Hello,

We survey farmland, quarries and pipelines from the air, and we need a fixed-wing VTOL survey drone. Our sites have no runway, only field edges and small clearings. Together with our partner companies we would take about 150 a year. We fly them ourselves and our own technicians mend them, so damaged drives, landing gear and wings must come off on site with hand tools.

It should carry up to 2 kg of payload and cruise for 1.5 hours on a charge with our usual camera, with some energy left for a second landing attempt. Even at full payload we need 100 km of survey lines per flight. Take-off mass must stay under 25 kg, because our operating permission ends there.

The camera weighs 0.9 kg. Its body is 110 x 90 x 62 mm, with four M3 threads on 90 x 64 mm in the lens face, and the lens is 60 mm across and 38 mm long. It looks straight down and takes 7.4 V. We swap payloads between flights. Our chargers are for 12-cell, 44.4 V lithium packs.

Keep the span under 3.7 m. For transport by van, no piece may be longer than 1.4 m with the propellers off. It will land on rough grass and gravel at up to 1.5 m/s. We work from -5 to 40 °C, it stands in full sun between flights, and it will be caught in the odd shower.

Before anyone reaches inside, we must be able to cut the drive power by hand, without trusting software.

We understand that you have a general workshop for metal, wood, plastics and composites, with moulding, machining and printing, and outside suppliers for castings, electronics, motors and stock sections. That suits us.

Kind regards,
Head of flight operations

## Design

**Lifting 24 kg, then carrying the lifters**

Two requirements pull against each other: vertical take-off wants large rotors and 100 km of lines wants a clean wing. My design mass is 20 kg, but adding up the groups gives about 23 kg with the camera and 24 kg with 2 kg of payload. I therefore check strength and hover at 24 kg, or 235 N.

Tilting rotors would serve both phases, but each needs a pivot and an actuator that the technicians must keep in order, and a jammed one loses the aircraft. I choose four fixed lift rotors and one pusher. The price is about 2.1 kg of lift motors, propellers and controllers carried idle in cruise.

The rotors stand on two booms at x = ±563 mm, 480 mm ahead of the balance point and 455 mm behind it. The rear pair carries 51% of the weight, 60 N each, against 100 N at full throttle. With 532 mm propellers (0.222 m² each) and 65% rotor efficiency, 60 N needs about 980 W at 5,050 rpm, or 1.85 N m. The motor gives 1.9 N m lasting. That is tight, but hover lasts only minutes. The rear discs end 5 mm behind the wing's trailing edge, so they don't blow down on it.

**Wing and energy**

I set the span at 3.3 m and the area at about 0.95 m². With a lift coefficient of 1.2 it stalls near 18.4 m/s at 24 kg, so I cruise at 24 m/s. If drag is 1/11 of the weight, 20 kg needs 18 N, which is 428 W in the air and 700 W from the packs at 61% drive efficiency. The pusher's 254 mm pitch advances 34 m/s at 8,000 rpm, enough to push at cruise speed.

One large battery would be simpler. Two 12-cell packs of 18 Ah, 799 Wh each, in parallel let the aircraft fly home and land on one: hover takes about 92 A at 22 kg and 105 A at 24 kg, and each pack's plug is rated at 150 A. All five drives at their peaks would draw about 297 A, 149 A a pack, so nothing is left over there. The control supply is tapped from both packs.

**Breaking it into van-sized pieces**

The wing parts at x = ±600 mm, and the tail leaves the booms at threaded couplings. An aluminium tube joiner carries each outer wing, a pin sets its incidence and one M4 screw locks it. For a 4 g gust the outer wing lifts 264 N and bends the joiner with about 128 N m at the lock screw's holes. The 21.9 x 16 mm tube keeps about 540 mm³ there, so 240 MPa, half the yield of 7075-T6. At the joiner's end the 16 x 13 mm carbon spar, sanded there to 15.7 mm, sees 80 N m on about 200 mm³, 400 MPa, with the skins' help ignored. At the root, 290 N m on the two 25 x 22 mm spars is about 240 MPa if they share it.

A boom's 30 x 27 mm carbon tube has an easy life: 100 N at 396 mm from the front lug, on 912 mm³, is 43 MPa. It stops short of the middle of each motor, so the motor's screws can be reached from below once the controller is let down. An extruded aluminium seat holds the motor, and the rear one also joins the tube to its stub.

For the tail, a flat plane with two fins would need more surfaces and servos. An inverted V with a flat top ties the booms together, stays high off the grass and needs two. It shows 0.23 m² from above (1,126 x 203 mm) and 0.13 m² from the side, both panels counted. Every control surface has a servo that gives 0.5 N m lasting and 1.5 N m at its peak, with a 20 mm arm on a 29 mm horn, so a lasting 0.73 N m at the hinge in neutral and more towards the ends. A fully deflected aileron at 24 m/s needs about 0.3 N m.

**Twenty-one shells, 150 times a year**

Carbon or glass laminate would make lighter, stiffer skins, but 3,150 shells a year would each hold a mould for hours. Injection tools for skins 1.2 m long don't pay at this volume. I form ASA sheet in hollow tools and trim it on the router. That asks for halves split at their widest line, with 1.5° of draft on the pod and booms, and for the loads to go elsewhere: into bought carbon tubes and laser-cut plywood frames and ribs.

A 0.9 mm ASA skin buckles easily. In the centre wing, foam webs at most 40 mm apart raise its limit to about 3.6 MPa (3.6 x 2,000 MPa x (0.9/40)²); twice the spacing would leave a quarter of that.

ASA also moves far more than carbon. From 20 °C down to -5 °C the centre wing shrinks about 1.7 mm over the 700 mm from a spar's bonded place to its far end. So each spar is bonded at one place, slides in the rest and has at least 2.5 mm of room at its free ends. Of the four formers that hold each boom's shells, only the rear one is bonded to the tube.

The blocks, fairings, pylons and hatch frames have curved faces, and many come in left and right hands, so they are printed in PA12 powder without tooling. Boom lugs, bolt sleeves and tail couplings are machined from 6061, because they hold threads or bolt preload.

**Landing on rough ground**

Two sprung bows of 5 mm 7075-T6 are cut by laser and bent with a 45 mm inside radius, nine thicknesses, since this alloy cracks in tight bends. At 24 kg and 1.5 m/s each bow absorbs 13.5 J. I put its stiffness between 13 N/mm with sliding feet and 25 N/mm with gripping ones. The soft end gives 46 mm of travel, which leaves 58 mm under the pusher's tip. The stiff end gives 820 N, 410 N a foot; at 201 mm from the screw holes, on 187 mm³, that is 440 MPa at most, close to yield.

**Payload, leads and getting inside**

The camera stands on rubber dampers on a belly hatch with four M4 screws. It sits 50 mm behind the balance point, so 1.1 kg of extra payload shifts the balance by only 2.3 mm. The lens ends inside the belly.

Each pack's two leads run side by side, low in the pod, away from the compass on top. Boom plugs mate as the boom is bolted on; outer wing and tail plugs are joined by hand. A latching button under the nose opens a power switch for each pack. It keeps the autopilot alive; pulling the battery plugs cuts everything. On a flank, one would have to reach under the wing to press it, with the rotors standing still, and only software keeps them still. Under the nose a hand comes to it from ahead, 0.3 m clear of the front discs and lower than both. A red arrow on top of the nose shows where it is.

In the shop, the frames and gear blocks go into the lower pod shell first, then the equipment, then the deck. Wing and tail panels are closed over their spars, ribs and leads. On site the centre wing takes four M5 bolts, each boom two M6 bolts, each outer wing one M4 screw, and the tail two hand nuts and one M4 screw. The pusher unbolts from outside, as its bolts go into a tapped plate on the firewall's inner face, and each leg bow comes off with four screws.

**Check against the brief**

- Payload 2 kg: met; 400 N of thrust is 1.7 times the weight.
- Under 25 kg: about 24 kg by estimate; to be weighed.
- 1.5 hours with the camera: not shown yet. At 23 kg, with cruise power rising with weight, two minutes of hover and a tenth kept back, I get about 1.6 hours ((1,598 x 0.9 - 146) Wh / 805 W), and 1.5 hours even at 24 kg ((1,598 x 0.9 - 155) Wh / 840 W). Packs of 15 Ah would give only 1.3 hours at 23 kg. That leaves out about 16 W for the electronics and what the packs lose in the cold, and drag and efficiency are assumed. With so little to spare, both have to be measured, that time flown, and the packs' peak current tested. The tenth kept back, 160 Wh, is about two minutes of hover for a second landing attempt; whether nearly empty packs still deliver it must be tested too.
- 100 km at full payload: about 132 km on the same basis, turns and transit included; to be tested.
- Span: met, 3.3 m.
- Longest piece: met; the boom is 1,237 mm and the pod 1,234 mm.
- Camera, payload swap and 44.4 V packs: met; the plate has holes on 90 x 64 mm and a 68 mm opening for the 60 mm lens, the supply is 7.4 V, four screws free the hatch, and the packs have 12 cells.
- Landing at 1.5 m/s: missed. A landing that one bow takes alone could bend it: 27 J on gripping feet mean 620 MPa, above yield. On sliding feet the rear bow would give 64 mm, which with the nose up is 115 mm at the pusher, whose tip has 104 mm. The bows must be moulded in glass fibre instead, stiffer than 16 N/mm even on sliding feet, with more labour. Their lay-up and thickness have to be worked out, and then drop-tested.
- Cold and sun: the spars have room at -5 °C; skins, packs and controllers at 40 °C in full sun to be tested.
- Showers: not met yet. The upper lids have gaskets, but the belly vents, the camera port and the motor ports on top of the booms are open. The lift controllers lie under those ports, so they must be sealed against water, and the aircraft then tested in spray.
- Cutting drive power by hand: met; the button opens both packs' switches without software.
- Repair on site: met for drives, legs and whole panels. Skins are bonded, so a torn one means changing its panel.
- 150 a year: the processes suit it; not costed.

Other weak spots are mine too. The aircraft can't hover on three rotors. A failed one drops 24 kg, so the flight manual must have the ground under and around every hover kept clear of people. A parachute of about 1 kg would open too late near the ground and use up what is left under 25 kg. The lift motors have no angle sensors, so their blades may stop across the airflow and add drag.

**Not yet in the model below**

- Leg bows of glass fibre: these hold up its release.
- Red arrow on top of the nose: a sticker.
- Sealing of the lift controllers: this holds it up too.

design.py (build123d, millimetres) builds the pieces and their assembly, and ends with product, the parts list, where each made piece names the folder of its shop programs. Its other words: bodies: what moves as one, the first standing still; joins: how the copies of a body hold; joints: a tree, each at 0 in the pose drawn; loops: pins that close a linkage; cables: drawn only; order: each copy with the way it comes from, and how far; show: about six seconds of the product at work; yearly: how many are made in a year; spec: the ratings, loads, sizes and flows of such a product; drives: what moves each axis; tools: tool points with their payload; balances: it walks, flies, swims or balances. Part 1 of 5:

FILE: design.py
"""Twin-boom electric VTOL survey aircraft: four lift rotors, one pusher, flat-topped inverted-V tail.

x runs to the right wing, y to the nose, z up; y = 0 is the balance point.
"""

import math
from functools import cache
from itertools import accumulate

from build123d import *


SKIN_SHEET = 1.0  # flat; it thins to SKIN in the tool
SKIN, BOOM_WALL, POD_WALL = 0.9, 0.9, 1.2
DRAFT, SKIRT = math.tan(math.radians(1.5)), 5
SEAM = 0.09  # each half shell stops this far from its parting plane
BOND = 0.15  # least glue line between a shell and what it covers; where the shell slopes, a fillet of glue fills the wedge at a square-cut edge
SLIP = 0.35  # play of a tube or pin in a printed hole
REVEAL = 0.6  # gap round a hatch
GASKET, GASKET_W, LEDGE_T = 1, 3, 2.4  # the sponge strip under a lid, squeezed from 1.5; the frame that it lies on
SEAM_TAPE, SEAM_TAPE_T, NOSE_TAPE = 20, 0.3, 8  # glass tape inside the seams of pod and booms, and its reach behind a leading edge
PLY, HEAVY_PLY = 3, 6
CLEAR = {3: 3.4, 4: 4.5, 5: 5.5, 6: 6.6}  # clearance holes by thread
INSERT_LENGTH = {3: 4, 4: 6, 5: 8}  # heat-set inserts, 1 wider than their thread

# Wing: stations (x, leading edge, trailing edge)
WING_Z = 400  # chord plane
ROOT_X, PANEL_X, TIP_X, HALF_SPAN = 140, 600, 1585, 1650
WING_PLAN = [(0, 197, -170), (ROOT_X, 197, -170), (PANEL_X, 131, -185), (TIP_X, -6, -211), (HALF_SPAN + 50, -22, -214)]
WING_RISE = {1: 0.093, -1: 0.042}  # crest above and below the chord, as a share of it
BLUNT = 0.0016  # half the trailing edge's thickness, as a share of the chord
TIP_ROUND = 105  # the leading edge falls back by this much round the tip
PANEL_GAP = 0.6
NOTCH_Y = 170  # the wing's nose is cut back to here over the pod
SPAR_Y, SPAR_Z = (55, -22), 6.5  # front and main spar
SPAR_D, SPAR_BORE, SPAR_END = 25, 22, 575
SPAR_FLOAT = 2.5  # each spar is bonded at one place and slides in the rest, with this much room at its ends, so that the skins are free to grow in the sun
JOINER_D, JOINER_PLAY, JOINER_BORE, JOINER_X = 22, 0.1, 16, (450, 800)
JOINER_LEAD = (0.4, 3)  # depth and length of its lead-in
OUTER_SPAR_D, OUTER_SPAR_BORE, OUTER_SPAR_X = 16, 13, (620, 1415)
PIN_D, PIN_Y, PIN_Z, PIN_X = 8, 99, 5, (578, 706)  # incidence pin
LOCK_X = 590
CENTRE_RIB_X, OUTER_RIB_X = (270, 410), (700, 790, 904, 1040, 1230, 1405)
ROOT_BLOCK_X, BOOM_BLOCK_X = (102, 142), (546, PANEL_X)
WEB_T, CENTRE_WEB_Y = 4, (115, 76, 36, -3, -42, -81, -120)  # rigid foam webs from skin to skin, which keep them from buckling
OUTER_WEBS = [(76, 606.4, 870), (36, 606.4, 1150), (-3, 606.4, 1380), (-42, 606.4, 1105), (-81, 606.4, 1100), (-120, 606.4, 902.4), (-65, 1190, 1570)]  # y, from x, to x
WING_BOLT_Z = (-11, 22)  # both ends of the bolt's boss
WING_BOLT, NOSE_BOLT = (124, -55), (50, 1)  # (x, y) from above, (x, z) through the front frame, in line with the front hatch
NOSE_BEAM_Y, NOSE_BEAM_WEB = 152, (161.8, 165.8)  # its rear edge, and the faces of its web
MID_HATCH = (94, 93, -102)  # half width, front, rear
MID_LATCHES = [(-56, -77), (56, -77)]
CLIP_W, CLIP_Y, CLIP_TOP, CLIP_HOLES = 18, (77, 114), 36.5, [(-5.5, 108), (5.5, 108)]  # the hatch's front edge slides under two clips, in line with the latches
CLIP_SCREWS, CLIP_INSERT_Z = [(x + dx, y) for x, _ in MID_LATCHES for dx, y in CLIP_HOLES], 32.5
LOOM_Y, LOOM_Z = 16, 7  # the cable way between the spars
SEAM_PLUG, SEAM_PLUG_Z, BOOM_PLUG = (12, 16, 8), 14, (22, 34, 15.5)  # connector bodies
PLUG_FLOAT, PLUG_END_GAP, PLUG_RING_Z = 3, 0.5, (25, 30)  # room round a plug's body, gap at its mouth, and the sponge ring that holds the boom's
PLUG_EARS = (36, 26, 2)  # span, length and thickness of the boom plug's ears, under the pylon's collar
WEB_AHEAD = 14  # the rear web stands this far ahead of a hinge

# Pod: rows (y, half width, height above and depth below the parting, fullness above and below)
POD_Z = 345
POD_ROWS = [(661, 4, 3, 3, 2, 2), (658, 17, 12, 13, 2, 2), (649, 35, 24, 27, 2.1, 2.1), (621, 64, 42, 52, 2.3, 2.2), (568, 95, 60, 83, 2.6, 2.4),
            (514, 113, 70, 104, 2.9, 2.6), (461, 123, 75, 119, 3.1, 2.7), (354, 133, 80, 138, 3.4, 2.9), (260, 137, 81, 144, 3.6, 3), (170, 138, 81, 145, 3.6, 3),
            (40, 138, 78, 145, 3.6, 3), (-84, 136, 72, 145, 3.6, 3), (-176, 129, 70, 138, 3.6, 3), (-253, 113, 66, 120, 3.4, 2.9), (-355, 83, 55, 83, 3.1, 2.8),
            (-438, 48, 42, 44, 2.8, 2.8)]
POD_TAIL, POD_STEPS = POD_ROWS[-1][0], 44
SADDLE_Y, SADDLE_Z = NOTCH_Y + 0.5, 37  # the pod is cut down to here under the wing
FRONT_HATCH = [(115, 247), (113, 380), (77, 570), (0, 602)]  # right half of its outline
HATCH_RIM_Z, HATCH_RIM_FALL = 55, 4.2  # its frame's lower edge: height at the rear, and fall to the nose in degrees
FRONT_LATCHES = [(-75, 263), (75, 263)]
REAR_COVER = [(95, -196), (57, -360)]
COVER_SCREWS = [(s * x, y) for x, y in ((85, -206), (51, -350)) for s in (-1, 1)]
PUCK_Y, PUCK_D, PUCK_H, PUCK_SCREW_X = 207, 70, 17, 28
PROBE_D, PROBE_Y, PROBE_Z = 5, (596, 681), -7
TONGUE_Y, TONGUE_DIP = 584, 40  # the front hatch hooks under its frame
AERIAL_AT, AERIAL_LENGTH, SWITCH_AT = (-92, -199), 155, (-118, 300)  # on the lower shell
STOP_AT, STOP_HOLE = (0, 585), 16.2  # the stop button under the nose, reached from ahead between the front rotors, in the panel hole of a 16 mm button
STATIC_AT, STATIC_D = (400, -52), 4  # (y, z) of a flush static port on each flank
VENTS = [(x - 8, x + 8, y0, y1) for x in (-30, 30) for y0, y1 in ((470, 520), (-350, -300))]  # air in at the nose, out at the tail
BATTERY, BATTERY_Y, STRAP_Y, STRAP_W = (65, 217, 120), 132, (236, 318), 25  # one pack on edge, its rear face, the straps
NOSE_FORMER_Y, BAY_FRAME_Y, FRONT_FRAME_Y, MID_FRAME_Y, REAR_FRAME_Y = 613, BATTERY_Y + BATTERY[1] + 0.5, SADDLE_Y, BATTERY_Y - HEAVY_PLY, -177  # rear faces
SILL = 24  # the packs stand between the mid frame and the bay frame's sill, and are lifted over it
RING_LAP, RING_WALL, RING_SHOULDER = 28, 1.5, 3  # the ring that seats the firewall in the tail cone
CABLE_EYE = (24, 96, 7)  # diameter, x and z of the hole that holds the leads clear of the packs
FLOOR_Z, FLOOR_HALF, REAR_TRAY_Z = -116, 72, -36  # undersides
POST_H, TRAY_POSTS = 90, [(x, y) for x in (-62, 62) for y in (110, -152)]
FLOOR_TOP = FLOOR_Z + PLY
TRAY_Z = FLOOR_TOP + POST_H
TRAY_TOP = TRAY_Z + PLY
CAMERA, CAMERA_Y, CAMERA_PORT, DAMPER_H = (110, 90, 62), -50, 72, 10
BEAM_X, BEAM_TOP, BEAM_TAB = FLOOR_HALF + 0.1 + PLY / 2, -62, (-104, -84)  # the beams along the floor, from mid frame to rear frame
PAYLOAD_HATCH, PAYLOAD_PLATE, NUT_BLOCK = (68, 88), (55, 68), (14, 7)  # half sizes about the camera; side and height
PAYLOAD_SCREWS, PAYLOAD_SEAT = [(x, CAMERA_Y + y) for x in (-58, 58) for y in (-79, 79)], FLOOR_Z - 6
CAMERA_DAMPERS = [(x, CAMERA_Y + y) for x in (-42, 42) for y in (-58, 58)]
CAMERA_SCREWS = [(x, CAMERA_Y + y) for x in (-45, 45) for y in (-32, 32)]
POWER_PLUG, POWER_PLUG_X, POWER_PLUG_Z = (26, 13), 97, -28  # in the bay frame's cheeks
POWER_SWITCH, POWER_SWITCH_AT = (70, 36, 16), (50, -82)  # (y, z) on the outside of each beam
BOARD, BOARD_R, BOARD_Y, BOARD_LIFT = (140, 150, 2), 3, 23, 8
BOARD_HOLES = [(s * x, y) for x, y in ((50, -69), (65, -14), (65, 70)) for s in (-1, 1)]
TERMINALS = {"packs plus": (0, -65, 2), "right minus": (37, -65, 1), "left minus": (-37, -65, 1), "pusher plus": (8, -14, 1), "pusher minus": (-8, -14, 1)}  # x, y, screws
TERMINAL_PITCH, TERMINAL_HOLE, CONTROL_INLET = 2.54, 1.45, (63, 19)
MOTOR_PLUG_X, MOTOR_PLUG_Y, MOTOR_PLUG_PITCH = (-47, -26, 26, 47), -14, 7.2  # the four XT60
SIGNAL_PLUG_X, SIGNAL_PLUG_Y = {"left": -52, "supply": -28, "pulses": -3, "camera": 24, "right": 52}, 4
PILOT, PILOT_Y, PAD_H = (46, 90, 24), -108, 8
DATA_SOCKET, DATA_SOCKET_AT = (16, 14, 10), (68, -72)  # the camera's USB socket, under the centre hatch
RADIO, RECEIVER, SIDE_UNIT_X = (36, 58, 14), (24, 40, 10), 56
PUSH_ESC, PUSH_ESC_Y, LIFT_ESC = (48, 84, 24), -280, (32, 70, 16)

# Landing gear: two equal bows, the front one under the wing's nose
GEAR_Y, GEAR_TOP, GEAR_SPREAD = (196, -200), 192, 510
GEAR_T, GEAR_W, GEAR_R, GEAR_SLOPE, GEAR_FLAT, GEAR_SWEEP = 5, 34, 45, 56, 78, 12
GEAR_ROOT_W, GEAR_TAPER = 54, 55  # under the pod a bow is wider, and narrows along this much of each leg
GEAR_SCREWS = [(x, y) for x in (-42, 42) for y in (-9, 9)]
GEAR_AHEAD = (GEAR_ROOT_W - GEAR_W) / 2  # a bow's middle lies this far ahead of its screws, which brings the feet in line with them
BOW_HOLES = [(x, y - GEAR_AHEAD) for x, y in GEAR_SCREWS]
GEAR_LAND, GEAR_CUSHION, GEAR_NUT_Z = 8, 2, -128  # a bow rocks on narrow lands as it springs, with rubber washers (squeezed from 2.5) under its screws
FOOT_D, FOOT_H = 20, 3

# Booms: rows as for the pod
BOOM_X, BOOM_Z, ROTOR_Y = 563, 355, (480, -455)
BOOM_ROWS = [(545, 4, 3, 4, 2, 2), (541, 14, 9, 13, 2.2, 2.2), (530, 26, 17, 25, 2.8, 2.6), (505, 38, 23, 38, 4, 3.4), (468, 44, 23, 40, 4, 4), (429, 36, 23, 40, 4, 4),
             (403, 29, 23, 40, 4, 4), (360, 28, 23, 40, 3.4, 3.4), (-340, 28, 23, 40, 3.4, 3.4), (-380, 30, 23, 40, 4, 4), (-405, 35, 23, 40, 4, 4), (-440, 43, 23, 40, 4, 4),
             (-470, 45, 23, 40, 4, 4), (-490, 38, 23, 38, 4, 3.6), (-506, 29, 23, 33, 3.8, 3), (-531, 20, 20, 23, 2.6, 2.3), (-560, 18, 18, 18, 2, 2), (-624, 17, 17, 17, 2, 2)]
BOOM_TAIL, BOOM_PLAIN, BOOM_STEPS = BOOM_ROWS[-1][0], 325, 130
BOOM_BOLT_Y = (84, -93)
CAP_Y, CAP_D, CAP_HOLE = (422, -390), 15.5, 12  # hole plugs in the glue ports
BOOM_SLOT, MOTOR_PORT = (20.5, 96, -105), 58  # openings in the upper shell
PYLON = [(0, 135), (24, 102), (24, -108), (0, -185)]
TUBE_D, TUBE_BORE = 30, 27
FORMER_Y = (330, 175, -190, -310)
SEAT_W, SEAT_TOP, SEAT_DECK, SEAT_WINDOW, SEAT_CORNER = 36, 20.5, 4, (31, 31), 6
SEAT_Y = {"front": (-48, 22), "rear": (-60.5, 75.5)}  # their ends, from the motor's axis
SEAT_PIN_Y, CROSS_PIN, PIN_HOLE = {"front": (-32,), "rear": (-38, 42)}, (3, 35), 3.1  # a pin through each socket and lug sets it on its tube, and backs the glue
LUG_T, LUG_TOP, LUG_BOSS = 16, 29, 18
SLEEVE_D, SLEEVE_FLANGE, BOLT_SEAT = 10, (18, 2), 8
ESC_Y, ESC_FRAME, ESC_SCREW_Y, ESC_Z = (458, -433), (44, 100, 9), 44, -41.5
PLATE_T = 1.5

# Drives
LIFT_MOTOR = dict(d=70, stator=62, stack=18, slots=24, poles=28, height=38)
PUSH_MOTOR = dict(d=63, stator=53, stack=30, slots=12, poles=14, height=50)
MOTOR_CIRCLE, PROP_CIRCLE, SHAFT_D, BEARING = 30, 20, 8, (19, 6)
ADAPTER_H, DRIVER_H, HUB_D, HUB_H, CLAMP_T = 18, 16, 34, 9, 3
BLADE = [(12, 11, 11), (35, 14, 15), (56, 17, 24), (87, 19, 31), (130, 20, 31), (174, 18, 26), (217, 15, 18), (254, 10, 11), (266, 5, 7)]  # radius, ahead, behind
LIFT_PITCH, PUSH_PITCH, PUSH_SCALE, PUSH_HUB_H = 229, 254, 0.906, 14  # pitches of 9 and 10 inch
LIFT_TWIST, PUSH_TWIST = 150, 105  # a blade leaves its hub flat, and its slope grows by 1 in this much radius until it meets the pitch
CROSS_T, CROSS_CIRCLE, NUT_PLATE_T = 3, 76, 5
LIFT_THRUST, PUSH_THRUST = 100, 80  # N at full throttle

# Tail
COUPLING_Y, FOOT_Y, TAIL_TUBE_END = -670, -865, -965
UNION_THREAD, UNION_PITCH, UNION_D, UNION_Y = 35, 1.5, 39, (-682, -704)
TAIL_SLOPE, TAIL_FLAT = 35, 107
TAIL_LE, TAIL_SWEEP, TAIL_CHORD, TAIL_RISE = -879, 22, 203, 0.06
TAIL_RUN = (BOOM_X - TAIL_FLAT) / math.cos(math.radians(TAIL_SLOPE))  # length of a sloping panel
TAIL_Z = BOOM_Z + TAIL_RUN * math.sin(math.radians(TAIL_SLOPE))
TAIL_SKIN_S, TAIL_RIB_S = (28, 551), (170, 400)
TAIL_WEB_DEPTH = 0.9  # of the rear web's edges under the tail's faces: skin and glue line, as the skins thin to 0.75 there
TAIL_SPAR_D, TAIL_SPAR_AFT, TAIL_SPAR_S = 12, 36, (20, 548)
TAIL_PINS, TAIL_LOCK = [(-955, 10, 45), (-1036, 5, 20)], (9, -984)  # (y, diameter, reach each way); (x, y)
TAIL_CONE = [(17.5, -1000), (13, -1050), (7, -1076), (0, -1084)]  # radius, y
SPIGOT = 14  # how far a tip, foot or top reaches into the skins

# Control surfaces: (station, chord) at both ends
AILERON, RUDDERVATOR = ((906, 70), (TIP_X, 55)), ((47, 54), (529, 54))
END_GAP, HINGE_GAP, PAN_WALL, FLAP_LIP, TAPE_T = 2, 1, 0.8, 9, 0.3
LINKAGE_AT = (1125, 255)  # stations of the pushrods in wing and tail
AILERON_RANGE, RUDDERVATOR_RANGE = (22, 28), (28, 20)  # up, down
SERVO_CASE, SERVO_EARS, SERVO_AXIS = (36, 15, 30), 43, 8  # length, width, height; screw pitch; output from the case's end
ARM_R, HORN_R, ROD_LENGTH, LINK_W, LINK_REACH = 20, 29, 75, 5, 16

SERVO_BAY, COVER_LAP, SERVO_FACE = (-6, 44, -39, 19), 9, 9.5  # opening in the lower skin and the case's top, from the pushrod and the output

# ---------------------------------------------------------------- plain solids and outlines
def block(x0, x1, y0, y1, z0, z1):
    return Solid.make_box(abs(x1 - x0), abs(y1 - y0), abs(z1 - z0), Plane((min(x0, x1), min(y0, y1), min(z0, z1))))


def peg(d, a, b):
    """A round of diameter d from point a to point b."""
    return Solid.make_cylinder(d / 2, (Vector(b) - Vector(a)).length, Plane(a, z_dir=Vector(b) - Vector(a)))


def post(d, x, y, z0, z1):
    return peg(d, (x, y, z0), (x, y, z1))


def upright(outline, z0=-200, z1=200):
    return Solid.extrude(outline.moved(Pos(0, 0, z0)), (0, 0, z1 - z0))


def pane(x0, x1, y0, y1, r):
    """A rectangle with round corners."""
    with BuildSketch() as sketch:
        with Locations(((x0 + x1) / 2, (y0 + y1) / 2)):
            RectangleRounded(abs(x1 - x0), abs(y1 - y0), r)
    return sketch.face()


def grown(outline, by):
    return Face(outline.outer_wire().offset_2d(by))


def square_of(circle):
    """Four holes on that circle, set at 45 degrees."""
    return [(sx * circle / 8 ** 0.5, sy * circle / 8 ** 0.5) for sx in (-1, 1) for sy in (-1, 1)]


def turned(*profile):
    """A solid of revolution about z through the points (radius, z)."""
    with BuildPart() as part:
        with BuildSketch(Plane.XZ):
            Polygon(*profile, align=None)
        revolve(axis=Axis.Z)
    return part.part


def between(rows, x):
    """The row at x, on straight lines through the given ones."""
    a, b = next(((a, b) for a, b in zip(rows, rows[1:]) if x <= b[0]), rows[-2:])
    return [p + (q - p) * (x - a[0]) / (b[0] - a[0]) for p, q in zip(a[1:], b[1:])]


def flipped(at):
    """The place on the other side of the aircraft, for a mirrored piece or one that is symmetric in its own x."""
    plane = Plane(at)
    o, x, z = plane.origin, plane.x_dir, plane.z_dir
    return Plane((-o.X, o.Y, o.Z), x_dir=(x.X, -x.Y, -x.Z), z_dir=(-z.X, z.Y, z.Z)).location


def mirrored(piece):
    with BuildPart() as other:
        add(piece.mirror(Plane.YZ))
    return other.part


# ---------------------------------------------------------------- hulls: pod, booms, tail feet
def faired(rows, count):
    """Rows at even steps, on curves that pass through the given ones and never overshoot them."""
    steps = [math.hypot(b[0] - a[0], max(abs(v - u) for u, v in zip(a[1:4], b[1:4]))) for a, b in zip(rows, rows[1:])]
    rates = [[(v - u) / h for u, v in zip(a, b)] for a, b, h in zip(rows, rows[1:], steps)]
    slopes = [rates[0], *([2 * p * q / (p + q) if p * q > 0 else 0 for p, q in zip(a, b)] for a, b in zip(rates, rates[1:])), rates[-1]]
    out = []
    for i in range(count):
        s, k = i * sum(steps) / (count - 1), 0
        while k < len(steps) - 1 and s > steps[k]:
            s, k = s - steps[k], k + 1
        t, h = s / steps[k], steps[k]
        ends = list(zip(rows[k], rows[k + 1], slopes[k], slopes[k + 1]))
        row = [(1 + 2 * t) * (1 - t) ** 2 * a + t * (1 - t) ** 2 * h * p + t * t * (3 - 2 * t) * b + t * t * (t - 1) * h * q for a, b, p, q in ends]
        rate = [6 * t * (1 - t) * (b - a) / h + (1 - t) * (1 - 3 * t) * p + t * (3 * t - 2) * q for a, b, p, q in ends]
        out.append((row, [math.atan2(v, -rate[0]) for v in rate[1:4]]))
    return out


def hull_rows(rows, count, wall):
    """The rows of a hull, or of the room inside a wall, with the wall's share across; they run one step past the open end."""
    out = []
    for (y, half, top, depth, n_top, n_low), (plan, *slopes) in faired(rows, count):
        across = wall * math.cos(plan)
        highs = [h + across - wall * (1 - math.sin(plan) * math.sin(s)) / math.cos(s) for h, s in zip((top, depth), slopes)]
        out.append([y - wall * math.sin(plan), half, *highs, n_top, n_low, across])
    return [*out, [2 * b - a for a, b in zip(*out[-2:])]]


def arch(row, side):
    """Half a hull section, above or below the parting, with draft."""
    y, half, top, depth, n_top, n_low, wall = row
    high, n = (top, n_top) if side > 0 else (depth, n_low)
    rise = [math.sin(k * math.pi / 400) ** (2 / n) if 0 < k < 400 else 0 for k in range(401)]
    fine = [((half - DRAFT * high * r) * math.copysign(abs(math.cos(k * math.pi / 400)) ** (2 / n), 200 - k), high * r) for k, r in enumerate(rise)]
    run = [0, *accumulate(math.dist(a, b) for a, b in zip(fine, fine[1:]))]
    marks, points = [(s, *p) for s, p in zip(run, fine)], [Vector(half - wall, y, 0)]
    for k in range(1, 16):
        (x, z), (xa, za), (xb, zb) = (between(marks, run[-1] * (k + d) / 16) for d in (0, -0.1, 0.1))
        turn = math.atan2(zb - za, xb - xa)
        points.append(Vector(x - wall * math.sin(turn), y, side * (z + wall * math.cos(turn))))
    ways = [Vector(-DRAFT, 0, s * side) * (run[-1] / 16) for s in (1, -1)]
    return Edge.make_spline([*points, Vector(wall - half, y, 0)], ways, parameters=list(range(17)), scale=False)


def hull(rows, side):
    """The half of a smooth body above or below its parting. It runs on across the parting, as a forming tool does."""
    sections = []
    for row in rows:
        edge = arch(row, side)
        corners = [edge @ 1, edge @ 1 + Vector(-DRAFT, 0, -side) * SKIRT, edge @ 0 + Vector(DRAFT, 0, -side) * SKIRT, edge @ 0]
        sections.append(Wire([edge, *(Edge.make_line(p, q) for p, q in zip(corners, corners[1:]))]))
    return Solid.make_loft(sections)


@cache
def pod(wall, side):
    return hull(hull_rows(POD_ROWS, POD_STEPS, wall), side)


@cache
def boom(wall, side):
    """A plain middle between two swelling ends."""
    rows = hull_rows(BOOM_ROWS, BOOM_STEPS, wall)
    front, rear = [row for row in rows if row[0] > BOOM_PLAIN], [row for row in rows if row[0] < -BOOM_PLAIN]
    return hull(front, side) + [hull([front[-1], rear[0]], side), hull(rear, side)]


def hull_wall(body, tail, side, outside, inside):
    """What lies between two depths under a half hull's face, from its parting to its open end."""
    return (body(outside, side) & block(-200, 200, tail, 700, side * SEAM, side * 200)) - body(inside, side)


def seat_on(body, x, y, side=1):
    """The place on a body's upper or lower face over a point of the plan, with z pointing out of it."""
    point, normal = max(body.find_intersection_points(Axis((x, y, -500), (0, 0, 1))), key=lambda hit: side * hit[0].Z)
    normal = normal * math.copysign(1, side * normal.Z)
    return Plane(point, x_dir=Vector(0, 1, 0).cross(normal) * side, z_dir=normal).location


def flank_seat(body, y, z, side):
    """The place on a body's right or left flank, with z pointing out of it."""
    point, normal = max(body.find_intersection_points(Axis((-500, y, z), (1, 0, 0))), key=lambda hit: side * hit[0].X)
    normal = normal * math.copysign(1, side * normal.X)
    return Plane(point, x_dir=Vector(0, 0, 1).cross(normal), z_dir=normal).location


def seam_tape(rows, wall, y0, y1, width):
    """Bonded inside a hull's right seam, half on each shell."""
    fine, count = hull_rows(rows, 600, wall + BOND)[::-1], math.ceil((y1 - y0) / 8)
    sections = [[y, *between(fine, y)] for y in (y0 + (y1 - y0) * k / count for k in range(count + 1))]
    flanks = {side: [[(abs(p.Z), p.X) for p in arch(row, side).positions([k / 60 for k in range(25)])] for row in sections] for side in (1, -1)}
    with BuildPart() as tape:
        for z in (-width / 2, -width / 4, 0, width / 4, width / 2):
            outside = [(between(points, abs(z))[0], row[0]) for row, points in zip(sections, flanks[1 if z > 0 else -1])]
            inside = [(x - SEAM_TAPE_T, y) for x, y in outside]
            with BuildSketch(Plane.XY.offset(z)):
                with BuildLine():
                    add([Edge.make_spline([Vector(p) for p in points], parameters=list(range(count + 1))) for points in (outside, inside)])
                    add([Edge.make_line(outside[k], inside[k]) for k in (0, -1)])
                make_face()
        loft()
    return tape.part


def seam_notches(section, width):
    """Room for the seam tapes in a frame's edge."""
    half = section.bounding_box().max.X
    return [(pane(s * (half - 4), s * (half + 2), -width / 2 - 0.5, width / 2 + 0.5, 0.2) - Pos(-s * (SEAM_TAPE_T + 0.1), 0) * section).face() for s in (-1, 1)]


def cross_section(rows, wall, y):
    """The room inside a hull's wall at y, laid flat: x across, y up."""
    row = between(hull_rows(rows, 600, wall)[::-1], y)
    return Face(Wire([arch([0, *row], side).rotate(Axis.X, -90) for side in (1, -1)]))


# ---------------------------------------------------------------- aerofoils: wing and tail
def fullness(root):
    """A four-digit section's thickness, 1 at its crest, at root * root of the chord; the last 30% is a straight wedge."""
    u = root * root
    if u < 0.3:
        return 2.9681 * root - 1.2596 * u - 3.515 * u ** 2 + 2.8422 * u ** 3 - 1.0147 * u ** 4
    return 1 - 2.5 * (u - 0.3) ** 2 if u < 0.7 else 2 * (1 - u)


def flank(x, lead, trail, rise, wall=0.0, base=0.0):
    """One side of a section from nose to tail; rise is negative for the underside; wall moves it inward."""
    chord, way = lead - trail, math.copysign(1, rise)
    at = lambda root: Vector(x, lead - chord * root * root, base + (rise * chord - base) * fullness(root) + way * BLUNT * chord * root * root)
    points = [at(0) - Vector(0, wall, 0)]
    for k in range(1, 25):
        along = (at(k / 24 + 1e-4) - at(k / 24 - 1e-4)).normalized()
        outside = at(k / 24)
        inside = outside + Vector(0, -along.Z, along.Y) * (wall * way)
        points.append(Vector(x, min(inside.Y, points[-1].Y - 0.02), base + way * max(way * (inside.Z - base), 0.15 * way * (outside.Z - base))) if k < 8 else inside)
    return Edge.make_spline(points, parameters=list(range(25)))


def half_foil(x, lead, trail, rise, wall=0.0, skirt=0.0):
    """The section on one side of the chord plane; a skirt carries it on across that plane."""
    way = math.copysign(1, rise)
    edge = flank(x, lead, trail, rise, wall, SEAM * way)
    a, b = edge @ 0, edge @ 1
    foot = [Vector(x, b.Y - (2 if wall else 0.05) * skirt, -way * skirt), Vector(x, a.Y + 0.05 * skirt, -way * skirt)] if skirt else [Vector(x, b.Y, a.Z)]
    corners = [b, *foot, a]
    return Wire([edge, *(Edge.make_line(p, q) for p, q in zip(corners, corners[1:]))])


def foil(x, lead, trail, rises, wall=0.0, end=0.996):
    """A whole section, cut square at that share of its chord."""
    upper, lower = (flank(x, lead, trail, s * rises[s], wall, SEAM * s * (wall > 0)).trim(0, end) for s in (1, -1))
    nose = [Edge.make_line(lower @ 0, upper @ 0)] if wall > 0 else []
    return Wire([upper, Edge.make_line(upper @ 1, lower @ 1), lower, *nose])


def wing_at(x):
    return between(WING_PLAN, abs(x))


def tail_at(s):
    """Leading and trailing edge at the distance s up a sloping panel."""
    lead = TAIL_LE - TAIL_SWEEP * s / TAIL_RUN
    return lead, lead - TAIL_CHORD


TAIL_RISES = {1: TAIL_RISE, -1: TAIL_RISE}
WING, TAIL = (wing_at, WING_RISE), (tail_at, TAIL_RISES)


def stations(surface, x0, x1):
    return [x0, *(x for x in (-ROOT_X, ROOT_X) if surface is WING and x0 < x < x1), x1]


def half_panel(surface, x0, x1, side, wall=0.0, skirt=0.0):
    plan, rises = surface
    return Solid.make_loft([half_foil(x, *plan(x), side * rises[side], wall, skirt) for x in stations(surface, x0, x1)], ruled=True)


def panel(surface, x0, x1, wall=0.0, end=0.996):
    """A length of wing or tail, or the room inside a wall."""
    plan, rises = surface
    return Solid.make_loft([foil(x, *plan(x), rises, wall, end) for x in stations(surface, x0, x1)], ruled=True)


def skin_z(surface, x, y, side=1):
    plan, rises = surface
    lead, trail = plan(x)
    return side * (rises[side] * (lead - trail) * fullness(((lead - y) / (lead - trail)) ** 0.5) + BLUNT * (lead - y))


def nose_tape(surface, x0, x1):
    """Bonded inside a leading edge, half on each skin."""
    (plan, rises), sections, aft = surface, [], Vector(0, -2 * SEAM_TAPE_T, 0)
    for x in (x0, x1):
        lead, trail = plan(x)
        reach = ((NOSE_TAPE - 1) / (lead - trail)) ** 0.5
        upper, lower = (flank(x, lead, trail, s * rises[s], SKIN + BOND, SEAM * s) for s in (1, -1))
        outside = [edge.position_at(0) if k == 0 else Vector(edge.geom_adaptor().Value(24 * reach * k / 4)) for edge, ks in ((upper, range(4, -1, -1)), (lower, range(1, 5))) for k in ks]
        inside = [p + aft for p in reversed(outside)]
        sections.append(Wire([Edge.make_spline(outside), Edge.make_line(outside[-1], inside[0]), Edge.make_spline(inside), Edge.make_line(inside[-1], outside[0])]))
    with BuildPart() as tape:
        add(Solid.make_loft(sections, ruled=True))
    return tape.part


def tip_body(wall=0.0):
    """The wing tip, or the room in it."""
    sections = []
    for angle in (2, 13, 24, 36, 48) if wall else (0, 12, 24, 36, 48, 60, 70, 78, 85):
        x, thin = TIP_X + (HALF_SPAN - TIP_X) * math.sin(math.radians(angle)), math.cos(math.radians(angle))
        lead, trail = wing_at(x)
        lead -= TIP_ROUND * (1 - thin) + 6 * wall
        chord = lead - trail - 18 * wall
        sections.append(foil(x, lead, lead - chord, {s: (r * thin ** 0.5 * (lead + 6 * wall - trail) - 1.2 * wall) / chord for s, r in WING_RISE.items()}, end=0.98))
    return Solid.make_loft(sections)


def propeller(pitch, twist, hand, size=1.0, hub=HUB_H):
    """Two blades along x on a plain hub; hand 1 lifts when it turns anticlockwise, seen from +z."""
    sections = []
    for (r, ahead, behind, *_), _ in reversed(faired([(*row, 0) for row in reversed(BLADE)], 14)):
        r, ahead, behind = r * size, ahead * size, behind * size
        slope = min(pitch / (2 * math.pi * r), r / twist)
        thick = max(0.035, 0.13 - r / 1200)
        flat = foil(r, ahead, -behind, {1: 1.5 * thick, -1: 0.5 * thick}, end=0.96)
        sections.append(flat.rotate(Axis.X, math.degrees(math.atan(slope))).moved(Pos(0, 0, hub / 2 - 0.8)))
    blade = Solid.make_loft(sections)
    blade = blade if hand > 0 else blade.mirror(Plane.XZ)
    with BuildPart() as prop:
        Cylinder(HUB_D / 2, hub, align=(Align.CENTER, Align.CENTER, Align.MIN))
        with PolarLocations(0, 2):
            add(blade)
        add(post(SHAFT_D + 0.05, 0, 0, -1, hub + 1), mode=Mode.SUBTRACT)
    return prop.part


# Where the modules lie
ON_POD, ON_WING = Pos(0, 0, POD_Z), Pos(0, 0, WING_Z)
WING_OVER_POD, WING_OVER_BOOM = WING_Z - POD_Z, WING_Z - BOOM_Z
ON_BOOM = {s: Pos(s * BOOM_X, 0, BOOM_Z) for s in (-1, 1)}
# The left tail panel runs along its own +x, and the right one, its mirror image, along -x.
ON_TAIL = {s: Pos(s * BOOM_X, 0, BOOM_Z) * Rot(0, s * TAIL_SLOPE, 0) for s in (-1, 1)}

FOOT_UP = (Align.CENTER, Align.CENTER, Align.MIN)
HEAD_UP = (Align.CENTER, Align.CENTER, Align.MAX)


# ---------------------------------------------------------------- pod
@cache
def front_hatch_outline():
    rear, side, corner, tip = FRONT_HATCH
    with BuildSketch() as outline:
        with BuildLine():
            for s in (-1, 1):
                straight = Line((s * rear[0], rear[1]), (s * side[0], side[1]))
                TangentArc(straight @ 1, (s * corner[0], corner[1]), tangent=straight % 1)
            ThreePointArc((-corner[0], corner[1]), tip, corner)
            Line((-rear[0], rear[1]), rear)
        make_face()
        fillet(outline.vertices().group_by(Axis.Y)[-1], 30)
        fillet(outline.vertices().group_by(Axis.Y)[0], 6)
    return outline.face()


@cache
def rear_cover_outline():
    (front_x, front_y), (rear_x, rear_y) = REAR_COVER
    with BuildSketch() as outline:
        Polygon((-front_x, front_y), (-rear_x, rear_y), (rear_x, rear_y), (front_x, front_y), align=None)
        fillet(outline.vertices(), 6)
    return outline.face()


def gear_pads(y, play=0.0):
    return [pane(x - 9 - play, x + 9 + play, y - GEAR_W / 2 - play, y + GEAR_W / 2 + play, 5 + play) for x in sorted({x for x, _ in GEAR_SCREWS})]


def saddle_cut(play=0.0):
    return block(-200, 200, play - SADDLE_Y, SADDLE_Y - play, SADDLE_Z + play, 200)


def upper_pod_openings():
    return [grown(front_hatch_outline(), REVEAL), grown(rear_cover_outline(), REVEAL)]


def about_camera(half, r, more=0):
    return pane(-half[0] - more, half[0] + more, CAMERA_Y - half[1] - more, CAMERA_Y + half[1] + more, r + more)


def lower_pod_openings():
    return [*(pad for y in GEAR_Y for pad in gear_pads(y, 0.3)), *(pane(*vent, 6) for vent in VENTS)]


def payload_opening():
    return about_camera(PAYLOAD_HATCH, 10, REVEAL)


def puck_holes():
    return [(0, PUCK_Y, 8), (-PUCK_SCREW_X, PUCK_Y, CLEAR[3]), (PUCK_SCREW_X, PUCK_Y, CLEAR[3])]


@cache
def lower_pod_bores():
    """Probe, aerial, arming switch, stop button and the static ports: (place, diameter)."""
    probe, belly = Plane((0, POD_ROWS[0][0], PROBE_Z), z_dir=(0, 1, 0)).location, pod(0, -1)
    return [(probe, PROBE_D + 0.1), (seat_on(belly, *AERIAL_AT, -1), 6.5), (seat_on(belly, *SWITCH_AT, -1), 12.2), (seat_on(belly, *STOP_AT, -1), STOP_HOLE),
            *((flank_seat(belly, *STATIC_AT, side), STATIC_D + 0.1) for side in (1, -1))]


@cache
def pod_shell(side):
    return hull_wall(pod, POD_TAIL, side, 0, POD_WALL)


def make_pod_upper_shell():
    with BuildPart() as shell:
        add(pod_shell(1))
        add([saddle_cut(), *(upright(o) for o in upper_pod_openings()), *(post(d, x, y, 0, 200) for x, y, d in puck_holes())], mode=Mode.SUBTRACT)
    return shell.part


def make_pod_lower_shell():
    with BuildPart() as shell:
        add(pod_shell(-1))
        add([*(upright(o) for o in (payload_opening(), *lower_pod_openings())), *(at * post(d, 0, 0, -8, 4) for at, d in lower_pod_bores())], mode=Mode.SUBTRACT)
    return shell.part


@cache
def front_latch_seats():
    return [seat_on(pod(0, 1), x, y) for x, y in FRONT_LATCHES]


@cache
def cover_screw_seats():
    return [seat_on(pod(0, 1), x, y) for x, y in COVER_SCREWS]


def lid(shell, outline, seats):
    with BuildPart() as part:
        add(shell)
        add(upright(outline), mode=Mode.INTERSECT)
        add([at * post(CLEAR[3], 0, 0, -4, 3) for at in seats], mode=Mode.SUBTRACT)
    return part.part


def lid_frame(room, wall, outline, seats):
    """A ledge bonded under the rim of an opening, sunk for the gasket, with a boss for an M3 insert at each seat; room gives what lies under a depth."""
    with BuildSketch() as ledge:
        add(grown(outline, 9))
        add(grown(outline, -5.5), mode=Mode.SUBTRACT)
        for at in seats:
            seat = Vector(at.position.X, at.position.Y)
            edge = outline.outer_wire().closest_points(seat)[0]
            SlotCenterPoint((seat + edge) / 2, edge, 18)
        add(grown(outline, 9), mode=Mode.INTERSECT)
    with BuildPart() as frame:
        add(upright(ledge.face(), 5, 200))
        add(room(wall + BOND), mode=Mode.INTERSECT)
        add(room(wall + BOND + LEDGE_T), mode=Mode.SUBTRACT)
        add(upright(grown(outline, REVEAL), 5, 200).cut(room(wall + GASKET), *(at * post(7.6, 0, 0, -wall - 2, 5) for at in seats)), mode=Mode.SUBTRACT)
        add([at * post(8.6, 0, 0, -wall - 7.5, -wall - 1.5) for at in seats])
        add([at * post(4, 0, 0, -wall - 9, 0) for at in seats], mode=Mode.SUBTRACT)
    return frame.part


def lid_gasket(room, wall, outline):
    """As it lies squeezed under its lid."""
    with BuildPart() as gasket:
        add(upright((grown(outline, -0.4) - grown(outline, -0.4 - GASKET_W)).face(), 5, 200))
        add(room(wall), mode=Mode.INTERSECT)
        add(room(wall + GASKET), mode=Mode.SUBTRACT)
    return gasket.part


def under_deck(depth):
    return pod(depth, 1)


def make_front_hatch():
    return lid(pod_shell(1), front_hatch_outline(), front_latch_seats())


def make_rear_cover():
    return lid(pod_shell(1), rear_cover_outline(), cover_screw_seats())


def make_front_hatch_frame():
    """Its rim is cut off square where the pod's sides are steep."""
    with BuildPart() as frame:
        add(lid_frame(under_deck, POD_WALL, front_hatch_outline(), front_latch_seats()))
        split(bisect_by=Plane((0, FRONT_HATCH[0][1], HATCH_RIM_Z)).rotated((-HATCH_RIM_FALL, 0, 0)))
    return frame.part


def make_rear_cover_frame():
    return lid_frame(under_deck, POD_WALL, rear_cover_outline(), cover_screw_seats())


def make_hatch_tongue():
    with BuildPart() as tongue:
        with BuildSketch(Plane.YZ):
            Polygon((-12, 0), (3, 0), (13, -4.6), (19, -7), (18, -9), (4, -4.2), (-12, -4.2), align=None)
        extrude(amount=12, both=True)
        add(seat_on(pod(0, 1), 0, TONGUE_Y).inverse() * pod(POD_WALL + BOND, 1), mode=Mode.INTERSECT)
    return tongue.part


@cache
def wing_root():
    """Carries the wing on the cut-down pod, and fairs it in."""
    along = (-SADDLE_Y + 0.3, -90, 40, 150, 186, 202, 216, 240)
    levels = {18: (125, 132, 134, 134, 134, 133.5, 133, 131), 40: (129, 141, 147, 150, 152, 143, 134, 126), WING_OVER_POD: (131, 148, 158, 168, 178, 155, 135, 118)}
    x, y = WING_BOLT
    with BuildPart() as saddle:
        for z, out in levels.items():
            with BuildSketch(Plane.XY.offset(z)):
                with BuildLine():
                    edge = Edge.make_spline([Vector(a, b) for a, b in zip(out, along)], parameters=[float(b) for b in along])
                    add(edge)
                    Polyline(edge @ 1, (112, along[-1]), (112, along[0]), edge @ 0)
                make_face()
        loft()
        wing = panel(WING, 100, 200, -BOND, 0.9999) - upright(pane(0, ROOT_X - 0.3, SADDLE_Y, 300, 3.5))
        add(Pos(0, 0, WING_OVER_POD) * wing, mode=Mode.SUBTRACT)
        add(Pos(0, 0, WING_OVER_POD) * (panel(WING, 100, ROOT_X) & upright(pane(0, ROOT_X - 0.5, SADDLE_Y + 0.2, 300, 3.5))))  # the wing's nose, ahead of its notch
        add(pod(-0.12, 1) - saddle_cut(0.12), mode=Mode.SUBTRACT)
        seat = WING_OVER_POD + WING_BOLT_Z[0]
        add(post(12, x, y, seat - 16, seat - 1))
        add([post(16, x, y, seat, seat + 10), post(6, x, y, seat - 20, seat)], mode=Mode.SUBTRACT)
    return saddle.part


def root_piece(y0, y1):
    with BuildPart() as part:
        add(wing_root())
        add(block(0, 200, y0, y1, 0, 100), mode=Mode.INTERSECT)
    return part.part


def make_right_saddle():
    return root_piece(-200, SADDLE_Y - 0.2)


def make_left_saddle():
    return mirrored(make_right_saddle())


def make_right_root_fairing():
    """Apart from the saddle, which would be too long for the printer"""
    return root_piece(SADDLE_Y - 0.1, 300)


def make_left_root_fairing():
    return mirrored(make_right_root_fairing())


def pod_frame(y, thickness, cuts, top=None, inset=0, notched=True):
    """A plywood frame, flat in x and y, cut to the narrower of the pod's sections at its two faces."""
    section = min((cross_section(POD_ROWS, POD_WALL + BOND + inset, at) for at in (y, y + thickness)), key=lambda face: face.area)
    with BuildPart() as frame:
        with BuildSketch():
            add(section)
            if top is not None:
                add(pane(-200, 200, top, 200, 1), mode=Mode.SUBTRACT)
            add([*cuts, *(seam_notches(section, SEAM_TAPE) if notched else [])], mode=Mode.SUBTRACT)
        extrude(amount=-thickness, dir=(0, 0, 1))
    return frame.part


def disc(d, x, y):
    return Face(Wire.make_circle(d / 2, Plane((x, y, 0))))


def bay_window(half, top):
    """A frame's window, whose sill carries the floor."""
    right = [(FLOOR_HALF + 0.2, FLOOR_Z), (FLOOR_HALF + 0.2, FLOOR_Z + 8), (half, -72), (half, top)]
    with BuildSketch() as window:
        Polygon(*right, *[(-x, z) for x, z in reversed(right)], align=None)
        fillet([v for v in window.vertices() if v.Y > FLOOR_Z + 10], 8)
    return window.face()


def cable_eyes():
    d, x, z = CABLE_EYE
    return [disc(d, s * x, z) for s in (-1, 1)]


def floor_slot():
    """Close at its ends, and as wide as the frame is thick between them."""
    return (pane(-FLOOR_HALF - 0.2, FLOOR_HALF + 0.2, FLOOR_Z, FLOOR_TOP + 0.4, 0.2) + pane(12 - FLOOR_HALF, FLOOR_HALF - 12, FLOOR_Z, FLOOR_Z + HEAVY_PLY, 1)).face()


def beam_slots():
    """Each is pierced in a pocket for glue at its middle."""
    low, high = BEAM_TAB
    return [(pane(x - PLY / 2 - 0.1, x + PLY / 2 + 0.1, low - 0.1, high + 0.1, 0.2) + disc(HEAVY_PLY, x, (low + high) / 2)).face() for x in (-BEAM_X, BEAM_X)]


def make_nose_former():
    return pod_frame(NOSE_FORMER_Y, PLY, [disc(PROBE_D + 0.2, 0, PROBE_Z), disc(26, 0, -32), disc(22, 0, 22), disc(24, -40, -4)], notched=False)


def make_bay_frame():
    """The packs' front stop, and the panel for their plugs."""
    w, h = (v / 2 + 0.1 for v in POWER_PLUG)
    plugs = [pane(s * POWER_PLUG_X - w, s * POWER_PLUG_X + w, POWER_PLUG_Z - h, POWER_PLUG_Z + h, 2) for s in (-1, 1)]
    return pod_frame(BAY_FRAME_Y, HEAVY_PLY, [floor_slot(), pane(-70, 70, FLOOR_TOP + SILL, 60, 4), *plugs, *cable_eyes(), *(disc(26, s * 94, -64) for s in (-1, 1))], top=25)


def make_front_frame():
    bolts = [disc(CLEAR[5], s * NOSE_BOLT[0], WING_OVER_POD + NOSE_BOLT[1]) for s in (-1, 1)]
    windows = [pane(s * 86, s * 112, -68, -14, 10) for s in (-1, 1)]
    return pod_frame(FRONT_FRAME_Y, HEAVY_PLY, [bay_window(78, FLOOR_TOP + BATTERY[2] + SILL + 4), *windows, *cable_eyes(), *bolts])


def make_mid_frame():
    """The packs' rear stop."""
    windows = [pane(s * 8, s * 58, -98, 20, 10) for s in (-1, 1)] + [pane(s * 78, s * 114, -72, 24, 10) for s in (-1, 1)]
    return pod_frame(MID_FRAME_Y, HEAVY_PLY, [floor_slot(), *beam_slots(), *windows], top=SADDLE_Z - 1)


def make_rear_frame():
    windows = [pane(-62, 62, -102, REAR_TRAY_Z - 14, 10), pane(-100, 100, REAR_TRAY_Z, 36, 10), *(pane(s * 83, s * 106, -80, REAR_TRAY_Z - 14, 10) for s in (-1, 1))]
    return pod_frame(REAR_FRAME_Y, HEAVY_PLY, [floor_slot(), *beam_slots(), *windows])


def make_firewall():
    screws = [disc(CLEAR[4], x, z) for x, z in square_of(CROSS_CIRCLE)] + [disc(9, x, z) for x, z in square_of(MOTOR_CIRCLE)]
    vents = [disc(12, 0, 0), disc(12, 0, 27), disc(14, -31, 0), disc(14, 31, 0)]
    return pod_frame(POD_TAIL, HEAVY_PLY, [*screws, *vents, pane(-10.1, 10.1, REAR_TRAY_Z, -21, 0.2)], inset=RING_WALL + BOND, notched=False)


def make_firewall_ring():
    """Bonded in the tail cone over its whole length; the pusher's thrust presses the firewall on its shoulder."""
    wall, seat, end = POD_WALL + BOND, POD_TAIL + HEAVY_PLY + 0.1, POD_TAIL + RING_LAP
    across = lambda y: Plane((0, y, 0), x_dir=(1, 0, 0), z_dir=(0, -1, 0))
    with BuildPart() as ring:
        for inset, stations, mode in ((0, (POD_TAIL, POD_TAIL + 9, POD_TAIL + 19, end), Mode.ADD), (RING_WALL, (seat + 3, seat + 13, end + 1), Mode.SUBTRACT)):
            for y in stations:
                with BuildSketch(across(y)):
                    add(cross_section(POD_ROWS, wall + inset, y))
            loft(mode=mode)
        with BuildSketch(across(seat)):
            add(cross_section(POD_ROWS, wall + RING_WALL, POD_TAIL))
        extrude(amount=HEAVY_PLY + 1, dir=(0, -1, 0), mode=Mode.SUBTRACT)
        with BuildSketch(across(seat - 1)):
            add([cross_section(POD_ROWS, wall + RING_WALL + RING_SHOULDER, POD_TAIL), *(disc(13, x, z) for x, z in square_of(CROSS_CIRCLE))])
        extrude(amount=7, dir=(0, 1, 0), mode=Mode.SUBTRACT)
    return ring.part


def plate(outline, thickness, cuts=(), holes=()):
    """A flat piece with cut-outs, and holes as (diameter, places)."""
    with BuildPart() as part:
        with BuildSketch():
            add(outline)
            if cuts:
                add(list(cuts), mode=Mode.SUBTRACT)
            for d, places in holes:
                with Locations(*places):
                    Circle(d / 2, mode=Mode.SUBTRACT)
        extrude(amount=thickness, dir=(0, 0, 1))
    return part.part


def make_floor():
    notches = [pane(s * (BATTERY[0] + 0.2), s * 90, y - STRAP_W / 2 - 1, y + STRAP_W / 2 + 1, 1) for s in (-1, 1) for y in STRAP_Y]
    windows = [about_camera(PAYLOAD_PLATE, 8, 3), *(pane(-42, 42, y0, y1, 12) for y0, y1 in ((44, 108), (252, 302)))]
    outline = pane(-FLOOR_HALF, FLOOR_HALF, REAR_FRAME_Y, BAY_FRAME_Y + HEAVY_PLY + 3, 3)
    return plate(outline, PLY, notches + windows, [(CLEAR[4], TRAY_POSTS + PAYLOAD_SCREWS)])


def make_bay_beam():
    """About x = 0. Bonded to the floor's edge and to the belly, and tabbed into two frames."""
    y0, y1 = REAR_FRAME_Y + HEAVY_PLY + 0.1, MID_FRAME_Y - 0.1
    belly = [(y, seat_on(pod(POD_WALL + BOND, -1), FLOOR_HALF + PLY + 0.1, y, -1).position.Z) for y in (y0 + (y1 - y0) * k / 8 for k in range(9))]
    with BuildPart() as beam:
        with BuildSketch(Plane.YZ):
            with BuildLine():
                Spline(*belly)
                Polyline(belly[-1], (y1, BEAM_TOP), (y0, BEAM_TOP), belly[0])
            make_face()
            with Locations(((y0 + y1) / 2, sum(BEAM_TAB) / 2)):
                Rectangle(y1 - y0 + 2 * HEAVY_PLY, BEAM_TAB[1] - BEAM_TAB[0])
            with Locations((-68, -88)), GridLocations(45, 0, 4, 1):
                Circle(15, mode=Mode.SUBTRACT)
        extrude(amount=PLY / 2, both=True)
    return beam.part


def make_avionics_tray():
    board = [(x, BOARD_Y + y) for x, y in BOARD_HOLES]
    return plate(pane(-80, 80, -162, 118, 10), PLY, [pane(-50, 50, BOARD_Y - 56, BOARD_Y + 72, 12)], [(CLEAR[4], TRAY_POSTS), (CLEAR[3], board)])


def make_camera_plate():
    return plate(about_camera(PAYLOAD_PLATE, 8), PLY, holes=[(CAMERA_PORT - 4, [(0, CAMERA_Y)]), (CLEAR[4], CAMERA_DAMPERS), (CLEAR[3], CAMERA_SCREWS)])

def make_payload_hatch():
    """Part of the belly. It carries the camera on its dampers, and comes down with it after four screws"""
    ribs = [block(-58, 58, y - 0.75, y + 0.75, -200, PAYLOAD_SEAT) for y in sorted({y for _, y in CAMERA_DAMPERS})]
    ribs += [block(x0 - 0.75, x1 + 0.75, y0, y1, -200, PAYLOAD_SEAT) for (x0, y0), (x1, y1) in zip(PAYLOAD_SCREWS[::2], PAYLOAD_SCREWS[1::2])]
    pillars = [*(post(13, x, y, -200, FLOOR_Z) for x, y in PAYLOAD_SCREWS), *(post(10, x, y, -200, FLOOR_TOP) for x, y in CAMERA_DAMPERS)]
    with BuildPart() as hatch:
        add(upright(about_camera(PAYLOAD_HATCH, 10), -200, FLOOR_TOP + 1))
        add(pod(0, -1), mode=Mode.INTERSECT)
        add(pod(POD_WALL, -1).cut(*ribs, *pillars), mode=Mode.SUBTRACT)
        add([post(CAMERA_PORT, 0, CAMERA_Y, -200, 0), *(post(5, x, y, FLOOR_TOP - 14, 0) for x, y in CAMERA_DAMPERS)], mode=Mode.SUBTRACT)
        add([post(d, x, y, -200, top) for x, y in PAYLOAD_SCREWS for d, top in ((8.5, PAYLOAD_SEAT), (CLEAR[4], 0))], mode=Mode.SUBTRACT)
    return hatch.part


def make_nut_block():
    """Bonded on the floor, with an insert for one of the payload hatch's screws."""
    side, height = NUT_BLOCK
    return plate(pane(-side / 2, side / 2, -side / 2, side / 2, 3), height, holes=[(5, [(0, 0)])])


def make_rear_tray():
    right = [(10, POD_TAIL), (10, POD_TAIL + 24), (40, -345), (40, REAR_FRAME_Y + HEAVY_PLY)]
    with BuildSketch() as outline:
        Polygon(*right, *[(-x, y) for x, y in reversed(right)], align=None)
    return plate(outline.face(), PLY, [pane(-26, 26, -228, -188, 8), pane(-14, 14, PUSH_ESC_Y - 30, PUSH_ESC_Y + 30, 8)])


def gear_block(y, frame_face):
    """Bonded into the belly against a frame; its two pads stand out through the shell."""
    pad_z, far = GEAR_TOP - POD_Z, y + math.copysign(GEAR_W / 2 + 5, y)
    with BuildPart() as part:
        add(block(-56, 56, frame_face, far, -170, FLOOR_Z - 0.1))
        add(pod(POD_WALL + BOND, -1), mode=Mode.INTERSECT)
        add(upright(pane(-30, 30, y - 15, y + 15, 4)), mode=Mode.SUBTRACT)
        add([upright(pad, pad_z, FLOOR_Z - 2) for pad in gear_pads(y)])
        with BuildSketch(Plane.XZ.offset(-y)):
            for x in sorted({x for x, _ in GEAR_SCREWS}):
                for s in (-1, 1):
                    corners = [(x + s * GEAR_LAND / 2, pad_z), (x + s * 10, pad_z + 1.5), (x + s * 10, pad_z)]
                    Polygon(*corners[::-s], align=None)
        extrude(amount=GEAR_W, both=True, mode=Mode.SUBTRACT)
        with BuildSketch(Plane.XY.offset(GEAR_NUT_Z)):
            with Locations(*((x, y + dy) for x, dy in GEAR_SCREWS)):
                RegularPolygon(3.6, 6, major_radius=False)
        extrude(amount=20, mode=Mode.SUBTRACT)
        add([post(5, x, y + dy, pad_z, 0) for x, dy in GEAR_SCREWS], mode=Mode.SUBTRACT)
    return part.part


def make_front_gear_block():
    return gear_block(GEAR_Y[0], FRONT_FRAME_Y + HEAVY_PLY + 0.1)


def make_rear_gear_block():
    return gear_block(GEAR_Y[1], REAR_FRAME_Y - 0.1)


GEAR_DROP = GEAR_TOP - GEAR_T - FOOT_H
GEAR_KNEE = GEAR_FLAT + GEAR_DROP / math.tan(math.radians(GEAR_SLOPE))
GEAR_SETBACK = (GEAR_R + GEAR_T / 2) * math.tan(math.radians(GEAR_SLOPE / 2))  # from a corner of the middle line to the ends of its bend
GEAR_LEG = GEAR_DROP / math.sin(math.radians(GEAR_SLOPE)) - 2 * GEAR_SETBACK


def leg_outline():
    """The straight part of a leg, from hip to knee: it narrows, and is swept back."""
    edge = [(0, GEAR_ROOT_W / 2), (GEAR_TAPER, GEAR_W / 2), (GEAR_LEG, GEAR_W / 2)]
    return [(run, s * half - GEAR_SWEEP * run / GEAR_LEG) for s in (-1, 1) for run, half in edge[::-s]]


def make_gear_bow():
    """Its top face lies on z = 0."""
    hip, knee, toe = Vector(GEAR_FLAT, -GEAR_T / 2), Vector(GEAR_KNEE, -GEAR_T / 2 - GEAR_DROP), Vector(GEAR_SPREAD / 2, -GEAR_T / 2 - GEAR_DROP)
    down, out = (knee - hip).normalized() * GEAR_SETBACK, Vector(GEAR_SETBACK, 0)
    with BuildPart() as bow:
        for y, width, start, corner, turn, end in ((0, GEAR_ROOT_W, Vector(0, hip.Y), hip, 1, hip + down), (-GEAR_SWEEP, GEAR_W, toe, knee, -1, knee - down)):
            with BuildSketch(Plane.XZ.offset(-y)):
                with BuildLine():
                    Line(start, corner - out * turn)
                    TangentArc(corner - out * turn, end, tangent=out * turn)
                trace(line_width=GEAR_T)
            extrude(amount=width / 2, both=True)
        with BuildSketch(Plane(((hip + down).X, 0, (hip + down).Y), x_dir=(down.X, 0, down.Y), z_dir=(-down.Y, 0, down.X))):
            Polygon(*leg_outline(), align=None)
        extrude(amount=GEAR_T / 2, both=True)
        fillet(bow.edges().filter_by(Axis.Z).group_by(Axis.X)[-1], GEAR_W / 2 - 1)
        mirror(about=Plane.YZ)
        with Locations(*BOW_HOLES):
            Hole(CLEAR[4] / 2, GEAR_T)
    return bow.part


def cross_outline():
    with BuildSketch() as cross:
        Circle(MOTOR_CIRCLE / 2 + 5)
        for angle in (45, -45):
            SlotCenterToCenter(CROSS_CIRCLE, 12, rotation=angle)
        Circle(7, mode=Mode.SUBTRACT)
    return cross.face()


def make_cross_mount():
    return plate(cross_outline(), CROSS_T, holes=[(CLEAR[4], square_of(MOTOR_CIRCLE) + square_of(CROSS_CIRCLE))])


def make_nut_plate():
    """Tapped M4 and bonded inside the firewall, so that the pusher comes off from outside"""
    return plate(cross_outline(), NUT_PLATE_T, holes=[(4, square_of(CROSS_CIRCLE))])


def terminal_pins(screws):
    """The press-fit pins of a terminal block, about its middle."""
    columns = 5 * screws - 1
    return [((i - (columns - 1) / 2) * TERMINAL_PITCH, (j - 1.5) * TERMINAL_PITCH) for i in range(columns) for j in range(4)]


def make_power_board():
    w, d, t = BOARD
    pins = [(x + dx, y + dy) for x, y, screws in TERMINALS.values() for dx, dy in terminal_pins(screws)]
    return plate(pane(-w / 2, w / 2, -d / 2, d / 2, BOARD_R), t, holes=[(3.2, BOARD_HOLES), (TERMINAL_HOLE, pins)])
